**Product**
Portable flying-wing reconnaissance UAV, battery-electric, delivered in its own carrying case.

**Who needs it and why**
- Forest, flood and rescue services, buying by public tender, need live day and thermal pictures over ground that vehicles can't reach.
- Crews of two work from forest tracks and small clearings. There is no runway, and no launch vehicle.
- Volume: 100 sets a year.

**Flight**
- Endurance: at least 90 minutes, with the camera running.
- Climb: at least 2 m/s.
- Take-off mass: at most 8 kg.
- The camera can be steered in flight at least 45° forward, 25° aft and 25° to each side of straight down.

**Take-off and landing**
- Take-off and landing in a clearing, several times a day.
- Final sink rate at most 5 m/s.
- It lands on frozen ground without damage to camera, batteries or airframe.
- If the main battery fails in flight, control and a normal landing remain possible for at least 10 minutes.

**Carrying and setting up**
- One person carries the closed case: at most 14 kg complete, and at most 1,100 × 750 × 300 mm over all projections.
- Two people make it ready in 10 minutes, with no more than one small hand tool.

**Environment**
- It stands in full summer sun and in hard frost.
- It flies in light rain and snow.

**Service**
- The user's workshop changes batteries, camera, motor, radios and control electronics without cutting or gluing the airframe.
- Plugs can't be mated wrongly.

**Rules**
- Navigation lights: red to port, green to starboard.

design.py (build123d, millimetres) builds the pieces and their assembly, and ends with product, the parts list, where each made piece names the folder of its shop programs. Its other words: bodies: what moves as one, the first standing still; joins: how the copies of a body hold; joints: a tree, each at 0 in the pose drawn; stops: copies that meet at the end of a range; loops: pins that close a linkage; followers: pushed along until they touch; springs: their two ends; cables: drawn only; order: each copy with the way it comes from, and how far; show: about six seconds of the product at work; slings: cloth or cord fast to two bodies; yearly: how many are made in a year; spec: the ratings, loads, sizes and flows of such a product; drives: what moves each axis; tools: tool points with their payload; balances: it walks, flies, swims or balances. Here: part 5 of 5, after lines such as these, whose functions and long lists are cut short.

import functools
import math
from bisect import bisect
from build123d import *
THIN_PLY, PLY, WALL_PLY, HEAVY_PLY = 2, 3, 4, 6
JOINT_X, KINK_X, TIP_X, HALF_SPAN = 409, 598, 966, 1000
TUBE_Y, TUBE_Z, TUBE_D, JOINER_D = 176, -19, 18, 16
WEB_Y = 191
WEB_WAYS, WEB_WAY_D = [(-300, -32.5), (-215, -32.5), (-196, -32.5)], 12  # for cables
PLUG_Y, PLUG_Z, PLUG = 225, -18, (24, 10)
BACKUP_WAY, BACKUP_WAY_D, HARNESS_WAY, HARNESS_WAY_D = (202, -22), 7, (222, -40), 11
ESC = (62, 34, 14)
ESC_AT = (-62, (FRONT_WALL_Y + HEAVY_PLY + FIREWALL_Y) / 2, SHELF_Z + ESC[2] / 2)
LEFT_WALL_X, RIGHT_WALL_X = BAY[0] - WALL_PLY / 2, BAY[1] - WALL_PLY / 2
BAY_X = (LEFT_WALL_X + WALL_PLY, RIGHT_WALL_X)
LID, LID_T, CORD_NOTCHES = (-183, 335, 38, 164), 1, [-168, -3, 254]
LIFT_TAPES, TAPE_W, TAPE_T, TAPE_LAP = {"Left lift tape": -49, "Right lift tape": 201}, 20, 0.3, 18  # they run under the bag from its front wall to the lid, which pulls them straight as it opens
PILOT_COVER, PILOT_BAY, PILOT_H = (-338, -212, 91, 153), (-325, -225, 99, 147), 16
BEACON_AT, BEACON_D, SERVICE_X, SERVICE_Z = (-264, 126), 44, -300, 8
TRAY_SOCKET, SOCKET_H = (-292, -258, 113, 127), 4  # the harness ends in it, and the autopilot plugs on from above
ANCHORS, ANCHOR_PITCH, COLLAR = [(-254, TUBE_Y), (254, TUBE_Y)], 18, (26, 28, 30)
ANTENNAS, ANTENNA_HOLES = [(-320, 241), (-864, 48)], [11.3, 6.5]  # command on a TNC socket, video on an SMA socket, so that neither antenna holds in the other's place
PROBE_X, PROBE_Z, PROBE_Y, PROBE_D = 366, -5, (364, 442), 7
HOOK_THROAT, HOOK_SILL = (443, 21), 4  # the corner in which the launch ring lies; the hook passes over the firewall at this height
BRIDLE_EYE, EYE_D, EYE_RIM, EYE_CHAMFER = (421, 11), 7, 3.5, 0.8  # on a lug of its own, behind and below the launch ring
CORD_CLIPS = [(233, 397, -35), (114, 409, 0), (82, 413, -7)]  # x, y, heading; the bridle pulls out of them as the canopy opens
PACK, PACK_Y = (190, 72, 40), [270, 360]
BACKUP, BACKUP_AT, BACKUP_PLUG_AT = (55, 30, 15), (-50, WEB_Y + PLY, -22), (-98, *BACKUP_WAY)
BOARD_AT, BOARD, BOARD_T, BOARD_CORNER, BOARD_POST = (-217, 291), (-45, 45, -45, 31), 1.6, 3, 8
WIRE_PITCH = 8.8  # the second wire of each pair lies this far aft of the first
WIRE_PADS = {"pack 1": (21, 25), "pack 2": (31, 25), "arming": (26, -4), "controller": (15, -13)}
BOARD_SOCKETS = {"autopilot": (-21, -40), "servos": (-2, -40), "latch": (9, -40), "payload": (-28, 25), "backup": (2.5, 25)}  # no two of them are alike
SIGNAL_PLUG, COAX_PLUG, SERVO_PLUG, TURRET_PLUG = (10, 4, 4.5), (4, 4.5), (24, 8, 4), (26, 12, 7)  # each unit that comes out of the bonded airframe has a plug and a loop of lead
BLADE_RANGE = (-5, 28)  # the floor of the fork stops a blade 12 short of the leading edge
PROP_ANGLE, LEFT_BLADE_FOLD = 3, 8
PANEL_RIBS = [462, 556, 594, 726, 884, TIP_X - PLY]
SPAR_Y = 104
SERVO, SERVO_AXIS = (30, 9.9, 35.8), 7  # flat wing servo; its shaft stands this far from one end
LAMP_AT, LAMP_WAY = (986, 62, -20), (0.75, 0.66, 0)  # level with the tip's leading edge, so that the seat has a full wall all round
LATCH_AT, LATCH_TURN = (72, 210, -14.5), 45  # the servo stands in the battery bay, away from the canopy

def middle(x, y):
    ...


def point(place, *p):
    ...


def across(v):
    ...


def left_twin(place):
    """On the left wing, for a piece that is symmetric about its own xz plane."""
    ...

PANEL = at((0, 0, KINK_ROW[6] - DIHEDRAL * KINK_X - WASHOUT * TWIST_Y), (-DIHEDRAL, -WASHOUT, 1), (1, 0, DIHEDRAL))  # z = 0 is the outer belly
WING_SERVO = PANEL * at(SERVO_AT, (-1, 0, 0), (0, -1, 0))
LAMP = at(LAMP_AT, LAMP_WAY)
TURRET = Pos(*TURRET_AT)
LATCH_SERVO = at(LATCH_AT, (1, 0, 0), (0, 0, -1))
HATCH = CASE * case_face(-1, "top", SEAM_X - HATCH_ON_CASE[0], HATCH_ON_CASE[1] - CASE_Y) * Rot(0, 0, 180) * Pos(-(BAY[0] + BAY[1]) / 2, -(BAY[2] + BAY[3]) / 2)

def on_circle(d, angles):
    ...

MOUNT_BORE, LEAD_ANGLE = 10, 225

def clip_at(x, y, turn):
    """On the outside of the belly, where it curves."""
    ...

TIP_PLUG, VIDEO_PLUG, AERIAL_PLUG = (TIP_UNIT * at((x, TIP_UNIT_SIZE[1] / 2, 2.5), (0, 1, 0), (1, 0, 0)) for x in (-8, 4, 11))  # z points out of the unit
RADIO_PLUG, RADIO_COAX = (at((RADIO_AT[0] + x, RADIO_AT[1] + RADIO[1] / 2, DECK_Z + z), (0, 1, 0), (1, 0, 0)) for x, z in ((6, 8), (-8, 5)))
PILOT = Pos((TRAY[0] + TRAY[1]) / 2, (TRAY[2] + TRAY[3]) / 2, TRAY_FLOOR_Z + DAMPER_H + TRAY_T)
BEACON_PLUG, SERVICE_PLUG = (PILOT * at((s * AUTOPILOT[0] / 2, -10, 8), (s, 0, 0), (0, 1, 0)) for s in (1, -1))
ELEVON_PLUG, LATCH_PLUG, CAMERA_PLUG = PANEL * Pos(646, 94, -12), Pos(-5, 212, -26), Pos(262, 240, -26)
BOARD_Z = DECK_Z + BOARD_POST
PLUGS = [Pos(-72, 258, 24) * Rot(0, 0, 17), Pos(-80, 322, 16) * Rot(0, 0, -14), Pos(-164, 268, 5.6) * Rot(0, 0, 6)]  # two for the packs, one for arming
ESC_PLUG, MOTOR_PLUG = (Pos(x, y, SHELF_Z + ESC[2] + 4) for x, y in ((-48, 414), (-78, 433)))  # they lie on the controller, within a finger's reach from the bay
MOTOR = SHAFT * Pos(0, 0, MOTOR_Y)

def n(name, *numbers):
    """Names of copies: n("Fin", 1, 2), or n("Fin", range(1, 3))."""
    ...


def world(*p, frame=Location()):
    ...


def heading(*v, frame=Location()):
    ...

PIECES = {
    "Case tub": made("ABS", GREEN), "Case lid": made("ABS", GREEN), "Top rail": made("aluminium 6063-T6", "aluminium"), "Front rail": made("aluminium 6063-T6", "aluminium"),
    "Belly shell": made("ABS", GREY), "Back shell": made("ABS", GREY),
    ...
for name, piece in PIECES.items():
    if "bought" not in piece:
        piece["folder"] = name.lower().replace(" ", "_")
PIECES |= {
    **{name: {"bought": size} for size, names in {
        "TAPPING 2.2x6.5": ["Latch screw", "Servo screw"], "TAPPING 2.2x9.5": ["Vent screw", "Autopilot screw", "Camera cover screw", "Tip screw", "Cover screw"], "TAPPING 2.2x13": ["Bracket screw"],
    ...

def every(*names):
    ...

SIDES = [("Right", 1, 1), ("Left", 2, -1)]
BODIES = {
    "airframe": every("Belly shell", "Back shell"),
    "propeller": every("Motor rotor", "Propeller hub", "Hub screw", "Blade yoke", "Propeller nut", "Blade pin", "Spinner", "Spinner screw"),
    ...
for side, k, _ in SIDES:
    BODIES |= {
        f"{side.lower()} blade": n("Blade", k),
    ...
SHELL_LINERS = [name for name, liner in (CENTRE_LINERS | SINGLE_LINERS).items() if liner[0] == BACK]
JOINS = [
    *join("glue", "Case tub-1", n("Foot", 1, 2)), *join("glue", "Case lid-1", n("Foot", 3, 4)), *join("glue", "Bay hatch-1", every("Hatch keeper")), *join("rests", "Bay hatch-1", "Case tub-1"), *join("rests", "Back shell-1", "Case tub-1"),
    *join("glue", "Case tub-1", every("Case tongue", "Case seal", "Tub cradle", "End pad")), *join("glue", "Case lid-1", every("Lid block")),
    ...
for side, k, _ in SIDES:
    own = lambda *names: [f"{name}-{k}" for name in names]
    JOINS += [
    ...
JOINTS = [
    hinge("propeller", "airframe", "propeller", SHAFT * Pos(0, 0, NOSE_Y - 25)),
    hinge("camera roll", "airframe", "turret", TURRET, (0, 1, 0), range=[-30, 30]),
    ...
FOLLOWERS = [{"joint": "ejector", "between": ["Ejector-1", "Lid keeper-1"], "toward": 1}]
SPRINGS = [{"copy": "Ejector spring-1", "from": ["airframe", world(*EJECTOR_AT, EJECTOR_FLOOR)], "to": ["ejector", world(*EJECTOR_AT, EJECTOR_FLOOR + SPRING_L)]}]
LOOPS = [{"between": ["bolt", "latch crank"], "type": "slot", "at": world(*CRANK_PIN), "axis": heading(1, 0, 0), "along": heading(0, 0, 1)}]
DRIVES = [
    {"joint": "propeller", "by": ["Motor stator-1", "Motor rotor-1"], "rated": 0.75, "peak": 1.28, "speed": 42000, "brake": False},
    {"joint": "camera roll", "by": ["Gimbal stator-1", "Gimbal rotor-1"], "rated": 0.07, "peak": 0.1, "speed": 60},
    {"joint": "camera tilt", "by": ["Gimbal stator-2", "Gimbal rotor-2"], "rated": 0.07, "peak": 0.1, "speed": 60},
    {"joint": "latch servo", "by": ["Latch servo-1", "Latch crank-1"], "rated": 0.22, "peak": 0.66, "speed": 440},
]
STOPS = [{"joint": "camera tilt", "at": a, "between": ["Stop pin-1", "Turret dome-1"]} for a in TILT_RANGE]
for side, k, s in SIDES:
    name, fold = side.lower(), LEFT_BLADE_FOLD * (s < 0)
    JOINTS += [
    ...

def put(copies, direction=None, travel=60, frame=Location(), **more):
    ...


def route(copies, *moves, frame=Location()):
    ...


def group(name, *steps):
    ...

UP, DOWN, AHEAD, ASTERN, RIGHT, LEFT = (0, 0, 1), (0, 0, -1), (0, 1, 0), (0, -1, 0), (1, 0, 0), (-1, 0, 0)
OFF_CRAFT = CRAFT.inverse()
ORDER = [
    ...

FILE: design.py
    group("aircraft", put("Back shell-1"), put(every("Right centre strip", "Left centre strip"), UP), *(put(every(name), UP) for name in SHELL_LINERS), put("@centre frame", UP, 90),
          put(every(*LIFT_TAPES), in_place="threaded"), put("@belly", UP), put(every("Corner rivet"), UP, 20), put(every("Bridle saddle", "Hatch catch", "Cord clip"), UP), put(every("Saddle screw"), UP),
          put("Probe sleeve-1", AHEAD), put("Airspeed probe-1", AHEAD), put("@motor", AHEAD, 70),
          *(route(n(name, *pair), (0, -14, 0), (4 * s, 0, -2), (0, -68, 0), (0, 0, 50)) for name in ("Mount washer", "Mount screw") for s, pair in ((1, (1, 2)), (-1, (3, 4)))),
          put("Propeller hub-1", AHEAD), put(every("Hub screw"), AHEAD), put("@blades", AHEAD), put("Propeller nut-1", AHEAD),
          put("Spinner-1", AHEAD), put("Spinner screw-1", AHEAD), route("@radio", (0, 0, 10), (60, 0, 0), (0, 0, 40)), route(every("Speed controller"), (0, -70, 0), (0, 0, 50)),
          route(every("Motor plug", "Controller plug"), (0, -70, 0), (0, 0, 50)), route("Latch bolt-1", (0, 48, 0), (0, 0, 30)), put("Latch knob-1", UP, 20),
          route("@latch servo", (-6, 0, 0), (0, 6, 0), (0, 0, 60)), route(every("Latch screw"), (0, 20, 0), (0, 0, 60)), put("Servo plug-3", UP), route("Backup battery-1", (0, 10, 0), (0, 0, 40)), route("Backup plug-1", (0, 10, 0), (0, 0, 40)),
          put("Power board-1", UP), put(every("Board screw"), UP), put("@vent", UP), put(every("Vent screw"), UP), put("@tray", UP),
          route("Beacon plug-1", (8, 0, 0), (0, 0, 40)), route("Signal plug-1", (-8, 0, 0), (0, 0, 40)), put("@autopilot cover", UP), put(every("Autopilot screw"), UP),
          put("Turret plug-1", UP), put("@turret", UP, 80), put(every("Camera cover screw"), UP), put("Parachute-1", UP), route("@lid", (0, -5, 0), (0, 0, 40)), put("Lid tape-1", UP),
          route(every("Pack stop"), (0, -18, 0), (0, 0, 60)), put(every("Pack strap"), in_place="threaded"), route("Battery pack-2", (0, -18, 0), (0, 0, 60)), put("Battery pack-1", UP), put("Pack spacer-1", UP), put(every("Power plug", "Arming plug"), UP),
          put("Fin-1", RIGHT), put("Fin-2", LEFT), put("@Right panel", RIGHT, 170), put("@Left panel", LEFT, 170), put(every("Lock screw"), UP),
          put("Command antenna-1", UP), put("Video antenna-1", UP, 30, left_twin(PANEL))),
    group("hatch", put("Bay hatch-1"), put(every("Hatch keeper"), UP, 20, OFF_CRAFT * HATCH)),
    group("case lid", put("Case lid-1"), put(every("Lid block"), LEFT, 120, OFF_CRAFT)),
    put("Case tub-1"), put(every("Tub cradle", "End pad"), RIGHT, 150, OFF_CRAFT), put(every("Top rail", "Front rail"), RIGHT, 60, OFF_CRAFT), put(every("Case tongue"), RIGHT, 30, OFF_CRAFT), put("Case seal-1", RIGHT, 30, OFF_CRAFT),
    put(every("Front collar", "Rear collar"), RIGHT, 160, OFF_CRAFT), put("@case lid", RIGHT, 180, OFF_CRAFT), put(["Hinge pin leaf-1", "Hinge leaf-1"], ASTERN, 40, OFF_CRAFT), put(every("Hinge rivet"), ASTERN, 20, OFF_CRAFT),
    put(every("Latch keeper"), AHEAD, 40, OFF_CRAFT), route(every("Case latch"), (-4.5, 0.2, 0), (0, 40, 0), frame=OFF_CRAFT), put(every("Latch rivet", "Keeper rivet"), AHEAD, 20, OFF_CRAFT),
    put("Handle-1", UP, 40, OFF_CRAFT), put("Handle-2", AHEAD, 40, OFF_CRAFT), put(n("Handle rivet", 1, 2), UP, 20, OFF_CRAFT), put(n("Handle rivet", 3, 4), AHEAD, 20, OFF_CRAFT), put(every("Foot"), DOWN, 20, OFF_CRAFT),
    put("@hatch", UP, 40, OFF_CRAFT), put("@aircraft", UP, 200, OFF_CRAFT),
]


def cable(d, finish, *places):
    """Through places of the aircraft. A place on a moving body follows that body's name."""
    bodies, points, body = [], [], "airframe"
    for place in places:
        if isinstance(place, str):
            body = place
        else:
            bodies.append(body)
            points.append(Vector(place))
    runs = [(b - a).normalized() for a, b in zip(points, points[1:])]
    return {"d": d, "finish": finish, "through": [[body, world(*p), heading(*(u + v))] for body, p, u, v in zip(bodies, points, [runs[0], *runs], [*runs, runs[-1]])]}


def on_board(x, y, up=0):
    return Vector(BOARD_AT[0] + x, BOARD_AT[1] + y, BOARD_Z + BOARD_T + up)


def from_socket(name):
    return [on_board(*BOARD_SOCKETS[name], up) for up in (6, 10)]


def from_pads(name, k):
    x, y = WIRE_PADS[name]
    return [on_board(x + aside, y - k * WIRE_PITCH, up) for aside, up in ((0, 0), (1, 5), (13, 15))]


def at_plug(plug, end, k):
    return [point(plug, end * x, 3.6 - 7.2 * k, 0) for x in (16, 12)]


def beside(k, *places):
    """One wire of a pair."""
    return [Vector(p) + Vector(0, 2.2 - 4.4 * k, 0) for p in places]


def on_side(s, *places):
    return [Vector(p) if s > 0 else across(Vector(p)) for p in places]


def in_rib(k, y):
    """Both mouths of a hole in a panel rib."""
    x = PANEL_RIBS[k]
    return [(x + PLY / 2 + u, y, round(middle(x, y))) for u in (-7, 7)]


def in_web(k, aside=0, up=0):
    """Forward under the spar tube and through the web."""
    x, z = WEB_WAYS[k]
    return [(x + aside, y, z + up) for y in (TUBE_Y - 3, WEB_Y + 9)]


def under_autopilot(x, y=117):
    """Down from its socket and forward under the tray's floor."""
    return [(x, y, PILOT.position.Z - SOCKET_H), (x, y + 3, -16), (x, y + 14, -21), (x, 147, -24)]


def from_plug(plug, aside=0, length=SIGNAL_PLUG[2]):
    return [point(plug, aside, 0, length + out) for out in (0, 3)]


def on_panel(*places):
    return [point(PANEL, *p) for p in places]


def across_bay(aside, up):
    """From the left wall of the battery bay, behind the packs, and out through its right wall."""
    y, z = HARNESS_WAY[0] + aside, HARNESS_WAY[1] + up
    return [(x, y, z) for x in (LEFT_WALL_X - 12, LEFT_WALL_X + 14, 20, 66)] + [(x, y + 5, z + 15) for x in (RIGHT_WALL_X - 8, RIGHT_WALL_X + 12)]


def to_bay(k, aside, up):
    return [*under_autopilot(-261, 119 - 2.5 * k), (-238, 153, -26), (-206, 161, -29.3), *in_web(2, aside, up), (-180, 216 + aside, -38 + up), *across_bay(aside, up)]


def to_turret(k):
    """Behind the turret, and round a loop that lets its plug rise out of the opening."""
    loop = [(146, 226, -33), (215, 217, -35), (290, 216, -22), (328, 234, -14), (326, 272, -14), (302, 272, -20), (292, 245, -26)]
    return [Vector(p) + Vector(0, 0, -3 * k) for p in loop] + [point(CAMERA_PLUG, x, 5 * k - 2.5, 0) for x in (19, TURRET_PLUG[0] / 2)]


def pair(*places, apart=(0, 0, 0.7)):
    """A red and a black wire side by side."""
    return [cable(1.3, finish, *(Vector(p) + Vector(apart) * s for p in places)) for finish, s in ((RED, 1), (BLACK, -1))]


def lead(*places, cores=("white rubber",)):
    """Plus, minus and one or two more, as loose cores."""
    shifts = [(0.6, -0.6, 0), (0, 0.6, -0.6), (-0.6, 0, 0.6)] if len(cores) == 1 else [(0.6, 0.6, 0.6), (0.6, -0.6, -0.6), (-0.6, 0.6, -0.6), (-0.6, -0.6, 0.6)]
    return [cable(1.3, finish, *(p if isinstance(p, str) else Vector(p) + Vector(shift) for p in places)) for finish, shift in zip((RED, BLACK, *cores), shifts)]


RED, BLACK, SIGNAL, CORD = "red rubber", "black rubber", "dark grey rubber", "white fabric"
CAN, COAX, FIVE_VOLTS = ("yellow rubber", "green rubber"), "brown rubber", ("orange rubber",)
ESC_ENDS = [Vector(ESC_AT) + Vector(s * ESC[0] / 2, 0, 0) for s in (-1, 1)]
WINDOW_LANES = {"arming": 297, "pack 1": 309, "pack 2": 321}
CABLES = []
for k, colour in enumerate((BLACK, RED)):
    to_window = lambda name: [*from_pads(name, k), *beside(k, *((x, WINDOW_LANES[name], z) for x, z in ((-150, -15), (-124, -23.5), (-112, -23.5))))]
    CABLES += [
        cable(3.6, colour, *to_window("pack 1"), *beside(k, (-85, 311.6, -27), (-58, 311.8, -24), (-45, 311, -3), (-40, 298, 10), (-42, 280, 17)), *at_plug(PLUGS[0], 1, k)),
        cable(3.6, colour, *to_window("pack 2"), *beside(k, (-98, 319, -23), (-80, 318.4, -21), (-56, 318.4, -15), (-48, 318, 2)), *at_plug(PLUGS[1], 1, k)),
        cable(3.6, colour, *to_window("arming"), *beside(k, (-101, 295, -15), (-99, 290, 1), (-108, 282, 14), (-128, 275, 13)), *at_plug(PLUGS[2], 1, k)),
        cable(3.6, colour, *beside(k, (BAY_X[1] - PACK[0], 262, -31), (-97, 262, -30), (-108, 259, -13), (-106, 253, 10)), *at_plug(PLUGS[0], -1, k)),
        cable(3.6, colour, *beside(k, (BAY_X[1] - PACK[0], 342, -28), (-97, 342, -27), (-108, 341, -13), (-109, 335, 4)), *at_plug(PLUGS[1], -1, k)),
        cable(3.6, colour, *from_pads("controller", k), (-165, 272 - 6 * k, -8), (-140 + 5 * k, 310, -8), (-142 + 5 * k, 380, -17), *beside(k, (-160, 400, -20), (-150, 416, -22), (-128, 423, -21), (-108, 423, -19), (-92, 415, -12)), *at_plug(ESC_PLUG, -1, k)),
        cable(3.6, colour, *(ESC_ENDS[1] + Vector(x, y - 5 * k, z) for x, y, z in ((0, 12, 0), (5, 12, 0), (13, 4, 5), (7, -7, 11))), *at_plug(ESC_PLUG, 1, k)),
    ]
for d, finish, lane in ((3, RED, -6), (3, BLACK, -2.5), (3, "yellow rubber", 1), (2.5, SIGNAL, 5)):  # three phases and the position sensor, with a loop ahead of the firewall that lets the plug out into the bay
    end = point(MOTOR, *on_circle(36, [LEAD_ANGLE + 4 * lane])[0], 4)
    CABLES += [
        cable(d, finish, *(ESC_ENDS[0] + Vector(x, y - lane, z) for x, y, z in ((0, -9, 0), (-5, -9, 0), (-14, -1, 5))), *(point(MOTOR_PLUG, x, lane, 0) for x in (-18, -12))),
        cable(d, finish, *(point(MOTOR_PLUG, x, lane, 0) for x in (12, 17)), (-50 - lane, 442, -14), (-50 - lane, 452, -17), (-58, 460 + lane, -24), (-80, 460 + lane, -23), (-89, 460 + lane, -15), (-80, 460 + lane, -8), (-56, 464 + lane, -7), (-34, 468 + lane, -5), end + Vector(-5, 1, 1), end),
    ]
CABLES += [
    cable(3.6, RED, *at_plug(PLUGS[2], -1, 0)[::-1], *(point(PLUGS[2], x, y, 0) for x, y in ((-30, 10), (-41, 0), (-30, -10))), *at_plug(PLUGS[2], -1, 1)),
    cable(3, SIGNAL, *from_socket("autopilot"), (-238, 243, -8), (-224, 218, -30), *in_web(1, -3)[::-1], (-230, 160, -28), (-255, 155, -26), *under_autopilot(-272)[::-1]),
    cable(3, SIGNAL, *from_socket("servos"), (-218, 242, -8), (-213, 218, -30), *in_web(1, 0, 2)[::-1], (-228, 158, -26), (-253, 153, -24), *under_autopilot(-268.5)[::-1]),
    *pair(*from_socket("backup"), (-206, 311, -5), (-176, 266, -5), (-145, 215, -18), (-124, *BACKUP_WAY), (BACKUP_PLUG_AT[0] - 10, *BACKUP_WAY), apart=(-1.1, -0.6, 0)),
    *pair((BACKUP_PLUG_AT[0] + 10, *BACKUP_WAY), (BACKUP_AT[0] - BACKUP[0] / 2, *BACKUP_WAY)),
    cable(2, SIGNAL, *(ESC_ENDS[1] + Vector(x, y, z) for x, y, z in ((0, 2, -3), (5, 2, -3), (11, -4, 4), (5, -10, 13))), point(ESC_PLUG, 12, 0, 2)),
    cable(3, SIGNAL, point(ESC_PLUG, -12, 0, 2), (-90, 413, -9), (-104, 418, -16), (-112, 424, -27), (-130, 422, -28), (-150, 380, -27), (-165, 320, -27), (-166, 245, -27), (-200, 216, -34), *in_web(1, 3)[::-1], (-226, 157, -28), (-250, 151, -26), *under_autopilot(-265)[::-1]),
    cable(3, SIGNAL, *from_socket("payload"), (-254, 311, -6), (-272, 280, -12), (-285, 225, -26), *in_web(0, 2.5, 2.5)[::-1], *under_autopilot(-277)[::-1]),
    cable(3, SIGNAL, *from_plug(RADIO_PLUG), (-300, 329, -20), (-314, 325, -14), (-319, 304, -11), (-312, 266, -11), (-301, 232, -24), *in_web(0, 2, -2)[::-1], *under_autopilot(-281)[::-1]),
    cable(2.5, BLACK, *from_plug(RADIO_COAX), (-314, 329, -27), (-330, 329, -26), (-340, 312, -27), (-336, 276, -28), (-328, 254, -28), (-321, 243, -24), (*ANTENNAS[0], -17), (*ANTENNAS[0], -14)),
    cable(4, SIGNAL, *under_autopilot(-285), *in_web(0, -2, -2), (-325, 221, -23), (-344, PLUG_Y, PLUG_Z), (12 - JOINT_X, PLUG_Y, PLUG_Z)),
    cable(3, SIGNAL, *under_autopilot(-288.5), *in_web(0, -2, 2), (-332, 232, -26), (-338, 258, -18), (-353, 269, -16), (-371, 278, -10), (-374, 289, -7)),
    *pair((*BEACON_AT, PILOT_H), (-262, 126, 12.4), (-246, 130, 12.2), (-236, 142, 10), (-227, 136, 8), (-226, 116, 8), (-225, 104, 7), (-232, 101, 4), (-235, 110, 1), *from_plug(BEACON_PLUG)[::-1], apart=(0.5, 0.5, 0)),
    cable(3, SIGNAL, (SERVICE_X - 16, PILOT_COVER[2] + 5, SERVICE_Z), (-316, 106, 10), (-312, 132, 11), (-315, 143, 7), (-320, 138, -2), (-322, 124, -2), (-318, 114.5, 0), *from_plug(SERVICE_PLUG)[::-1]),
    *lead(*from_socket("latch"), (-203, 243, -9), (-188, 226, -30), *across_bay(-2.5, 2)[:2], (-40, 219.5, -38), (4, 222, -36), (14, 226, -24), (2, 226, -12), (-26, 222, -12), (-33, 215, -21), *(point(LATCH_PLUG, x, 0, 0) for x in (-19, -SERVO_PLUG[0] / 2))),
    *lead(point(LATCH_PLUG, SERVO_PLUG[0] / 2, 0, 0), (18, 212, -25), point(LATCH_SERVO, 5, 0, -SERVO[2] - 5), point(LATCH_SERVO, 5, 0, -SERVO[2])),
    cable(4, SIGNAL, *to_bay(-1, -2, -2), (135, 218, -38), (165, 212, -41), (300, 222, -28), (344, PLUG_Y, PLUG_Z), (JOINT_X - 12, PLUG_Y, PLUG_Z)),
    cable(3, SIGNAL, (JOINT_X - 12, PLUG_Y + 8, PLUG_Z), (384, 240, PLUG_Z), (375, 270, -11), (374, 289, -7)),
    *lead(*to_bay(0, 2, 2), *to_turret(0), cores=CAN),
    *lead(*(point(CAMERA_PLUG, x, -2.5, 0) for x in (-TURRET_PLUG[0] / 2, -20)), (205, 225, -28), (176, 222, -26), (171, 224.5, -14), cores=CAN),
    *lead((175, 224.5, -14.5), (178, 230, -29), (216, 256, -34), "turret", (214, 296, -30), (211.5, 310, -14.5), cores=CAN),
    cable(3, SIGNAL, (179, 224.5, -14), (184, 230, -28), (222, 256, -32), "turret", (227, 304, -26), (231, 309, -9), *(point(TURRET, x, -1, 0) for x in (48, 37)), "camera", point(TURRET, 16, -1, 0)),
    cable(2, COAX, "camera", point(TURRET, 16, 1.7, 0), "turret", *(point(TURRET, x, 1.7, 0) for x in (37, 48)), (231, 312, -9), (229, 307, -27), "airframe", (226, 262, -34), *(point(CAMERA_PLUG, x, 2.5, 0) for x in (-24, -TURRET_PLUG[0] / 2))),
    cable(2, COAX, *to_turret(1)[::-1], *across_bay(2, -2)[::-1], (-200, 227, -42), (-300, 228, -32), (-344, PLUG_Y + 4, PLUG_Z - 3), (12 - JOINT_X, PLUG_Y + 5, PLUG_Z)),
    cable(4, "clear rubber", (PROBE_X, PROBE_Y[0], PROBE_Z), (PROBE_X, 338, PROBE_Z), (PROBE_X, 313, PROBE_Z - 2)),
    cable(2.5, BLACK, *on_side(-1, *from_plug(AERIAL_PLUG), *on_panel((941, 58, -14), (931, 72, -14), (912, 72, -16), (901, 56, -16)), (899, 41, middle(899, 41)), in_rib(4, 36)[1], (879, 38, middle(880, 38) - 2), point(PANEL, -ANTENNAS[1][0] + 3, ANTENNAS[1][1], -12))),
    cable(3, CORD, (CORD_NOTCHES[1], 149, -1), (CORD_NOTCHES[1], 158, 2), (-3, 200, 3), (-8, 300, 7), (-4, 390, 5), (-6, 410, 8), (-6, 418, 10.5), (0, BRIDLE_EYE[0] - 1.6, BRIDLE_EYE[1])),
    cable(3, CORD, (*ANCHORS[1], 2), (254, 190, 2.5), (253, 216, 14), (257, 300, 14.5), (252, 366, 14), (246, 385, 6), *(point(clip_at(*CORD_CLIPS[0]), x, 0, 2.5) for x in (3, -3)), (185, 409, 2),
          *(point(clip_at(*clip), 0, 0, 2.5) for clip in CORD_CLIPS[1:]), (50, 418, 6), (8, 422.5, 11), (0, BRIDLE_EYE[0] + 1.6, BRIDLE_EYE[1])),
    cable(3, CORD, (CORD_NOTCHES[2], 149, -1), (CORD_NOTCHES[2], 158, 2), (*ANCHORS[1], 2)),
    cable(3, CORD, (*ANCHORS[0], 2), (-252, 188, 2), (-205, 240, 3.6), (-156, 303, 3.6), (-110, 338, 3), (0, 385, 9), (60, 415, 6)),
    cable(3, CORD, (CORD_NOTCHES[0], 149, -1), (CORD_NOTCHES[0], 158, 2), (-180, 169, 2), (-225, 166, 2), (-250, 166, 2), (*ANCHORS[0], 2)),
]

for _, _, s in SIDES:
    to_spar = lambda aside: [(JOINT_X + 12.1, PLUG_Y + aside, PLUG_Z), *in_rib(0, PLUG_Y + aside), *in_rib(1, 222 + aside), *in_rib(2, 216 + aside), (660 + aside, 170, middle(660, 170)), *((690 + aside, y, round(middle(690, SPAR_Y))) for y in (SPAR_Y + 10, SPAR_Y - 5))]
    to_tip = lambda aside: [*to_spar(aside), (708, 88, middle(708, 88) - 2), *in_rib(3, 76), *in_rib(4, 72)]
    CABLES += [
        *lead(*on_side(s, *to_spar(-2), *on_panel((676, 98, -17), (622, 99, -18), (608, 92, -16), (612, 82, -13), (622, 88, -12)), *(point(ELEVON_PLUG, x, 0, 0) for x in (-17, -SERVO_PLUG[0] / 2)))),
        *lead(*on_side(s, *(point(ELEVON_PLUG, x, 0, 0) for x in (SERVO_PLUG[0] / 2, 22)), *on_panel((678, 91, -10)), point(WING_SERVO, -SERVO_AXIS - 5, 0, -9), point(WING_SERVO, -SERVO_AXIS, 0, -9))),
        *lead(*on_side(s, *to_tip(2), *on_panel((914, 84, -10), (936, 80, -9), (943, 66, -9), (930, 58, -8)), *from_plug(TIP_PLUG, -1)[::-1]), cores=CAN if s > 0 else FIVE_VOLTS),
        *[cable(2, COAX, *on_side(s, *(Vector(p) + Vector(0, 0, -2.5) for p in to_tip(0)), *on_panel((916, 88, -13), (940, 82, -12), (946, 66, -12), (936, 56, -9)), *from_plug(VIDEO_PLUG)[::-1]))] * (s < 0),
        *pair(*on_side(s, *from_plug(TIP_PLUG, 3), *on_panel((916, 60, -5), (918, 74, -5), (934, 74, -5), (946, 62, -7)), (953, 50, middle(953, 50) - 1), in_rib(5, 48)[1], point(LAMP, 0, 0, -7), LAMP_AT)),
    ]

product = {
    "name": "Flying-wing observation drone",
    "yearly": 100,
    "pieces": PIECES,
    "bodies": BODIES,
    "joins": JOINS,
    "joints": JOINTS,
    "loops": LOOPS,
    "stops": STOPS,
    "followers": FOLLOWERS,
    "springs": SPRINGS,
    "slings": [[tape, "airframe", "lid"] for tape in every(*LIFT_TAPES)],
    "drives": DRIVES,
    "balances": True,
    "tools": [{"on": "Camera drum-1", "at": world(0, 0, 0, frame=TURRET), "payload_kg": 0}],  # the payload is the camera itself, which is among the pieces
    # 22.2 V, two packs in parallel, 50 A: plugs, shunt, arming plug (the stop: pulled, it cuts the motor), controller plug, speed controller,
    # motor plug, three leads to the motor and five from its position sensor. The autopilot has the propeller parked level before it draws the bolt;
    # the controller is taught that angle once the hub's screws are locked, and the hub's flats keep it when the blades are changed.
    # At take-off the propeller stays parked until one second after the launch cord's pull has ended.
    # 22.2 V behind a 1 A fuse of its own, 0.4 A, through the autopilot's harness: gimbal motors (drivers and encoders built in), camera, video transmitter.
    # Converters' input: the packs behind a 3 A fuse and a diode, or the 11.1 V backup battery behind its plug, a switch and a diode. The autopilot
    # holds that switch shut from arming to landing, and reads both voltages; the backup is charged with the packs, and lasts 15 minutes.
    # Behind a resistor, a resetting fuse and a diode it also feeds the arming plug, 0.5 A: with the packs dead, the controller still brakes and parks.
    # 6 V, 3 A from one converter: the autopilot's servo rail and, through the wing plugs, both elevon servos (1.4 A each, stalled).
    # 6 V, 3 A from a second: the latch servo alone (1.4 A stalled, 5.8 V at the servo), by its own lead from the board, with the autopilot's signal.
    # 5 V, 3 A from a third: autopilot, command radio and air sensors (0.7 A). What leaves the centre section lies behind two switches that limit at 1.5 A:
    # one for satellite receiver and lamps, through the wing plugs, and one for beacon and service socket. A short there leaves autopilot and latch alive.
    # Cores. Turret: 22.2 V, ground and a CAN pair, chained to both motors and the camera; a coaxial cable takes the video to the left tip.
    # Left wing: servo (3); 22.2 V, 5 V for the lamp, and ground; the coaxial cable. Right wing: servo (3); 5 V, ground and a CAN pair.
    "cables": CABLES,
    "order": ORDER,
    "show": [
        {"move": {"propeller": 720}, "seconds": 1.2},
        {"move": {"propeller": 1800, "right servo": 30, "left servo": -30, "camera tilt": 55}, "seconds": 1},
        {"move": {"propeller": 2880, "right servo": -30, "left servo": 30, "camera roll": 30, "camera tilt": 0}, "seconds": 1},
        {"move": {"propeller": 3960, "right servo": 0, "left servo": 0, "camera roll": -30, "camera tilt": -25}, "seconds": 1},
        {"move": {"propeller": 4320, "camera roll": 0, "camera tilt": 0, "latch servo": LATCH_TURN}, "seconds": 0.8},
        {"move": {"right blade": BLADE_RANGE[1] - 2, "left blade": BLADE_RANGE[1] - 2 - LEFT_BLADE_FOLD, "parachute lid": 120}, "seconds": 1},
    ],
    "spec": {
        "grams": 11000,  # estimate: aircraft 6,800 g, empty case 4,200 g
        "size": [2 * HALF_SPAN, None, None],
        "volts": 22.2,
        "watts": 600,
        "work": [{"drive": f"{side.lower()} servo", "by": "motor", "out": f"{side.lower()} elevon", "travel": 42, "newtons": 100, "rated": 660} for side, _, _ in SIDES],
        "loads": [{"on": name, "newtons": newtons, "way": heading(0, 0, -1)} for name, newtons in (("Battery pack-1", 1650), ("Battery pack-2", 2300), ("Camera-1", 420))]  # a landing on frozen ground
        + [{"on": "Launch hook-1", "newtons": 200, "way": heading(0, 1, 0.2), "at": world(0, HOOK_THROAT[0], HOOK_THROAT[1] - 2)}]  # the launch cord
        + [{"on": "Launch hook-1", "newtons": 540, "way": heading(0, -1, 0.3), "at": world(0, BRIDLE_EYE[0] - EYE_D / 2, BRIDLE_EYE[1])}]  # the canopy opens at 18 m/s, trailing aft: all on the front leg,
        + [{"on": saddle, "newtons": 270, "way": heading(0, -0.5, 1)} for saddle in every("Bridle saddle")],  # or on the two rear ones
    },
}
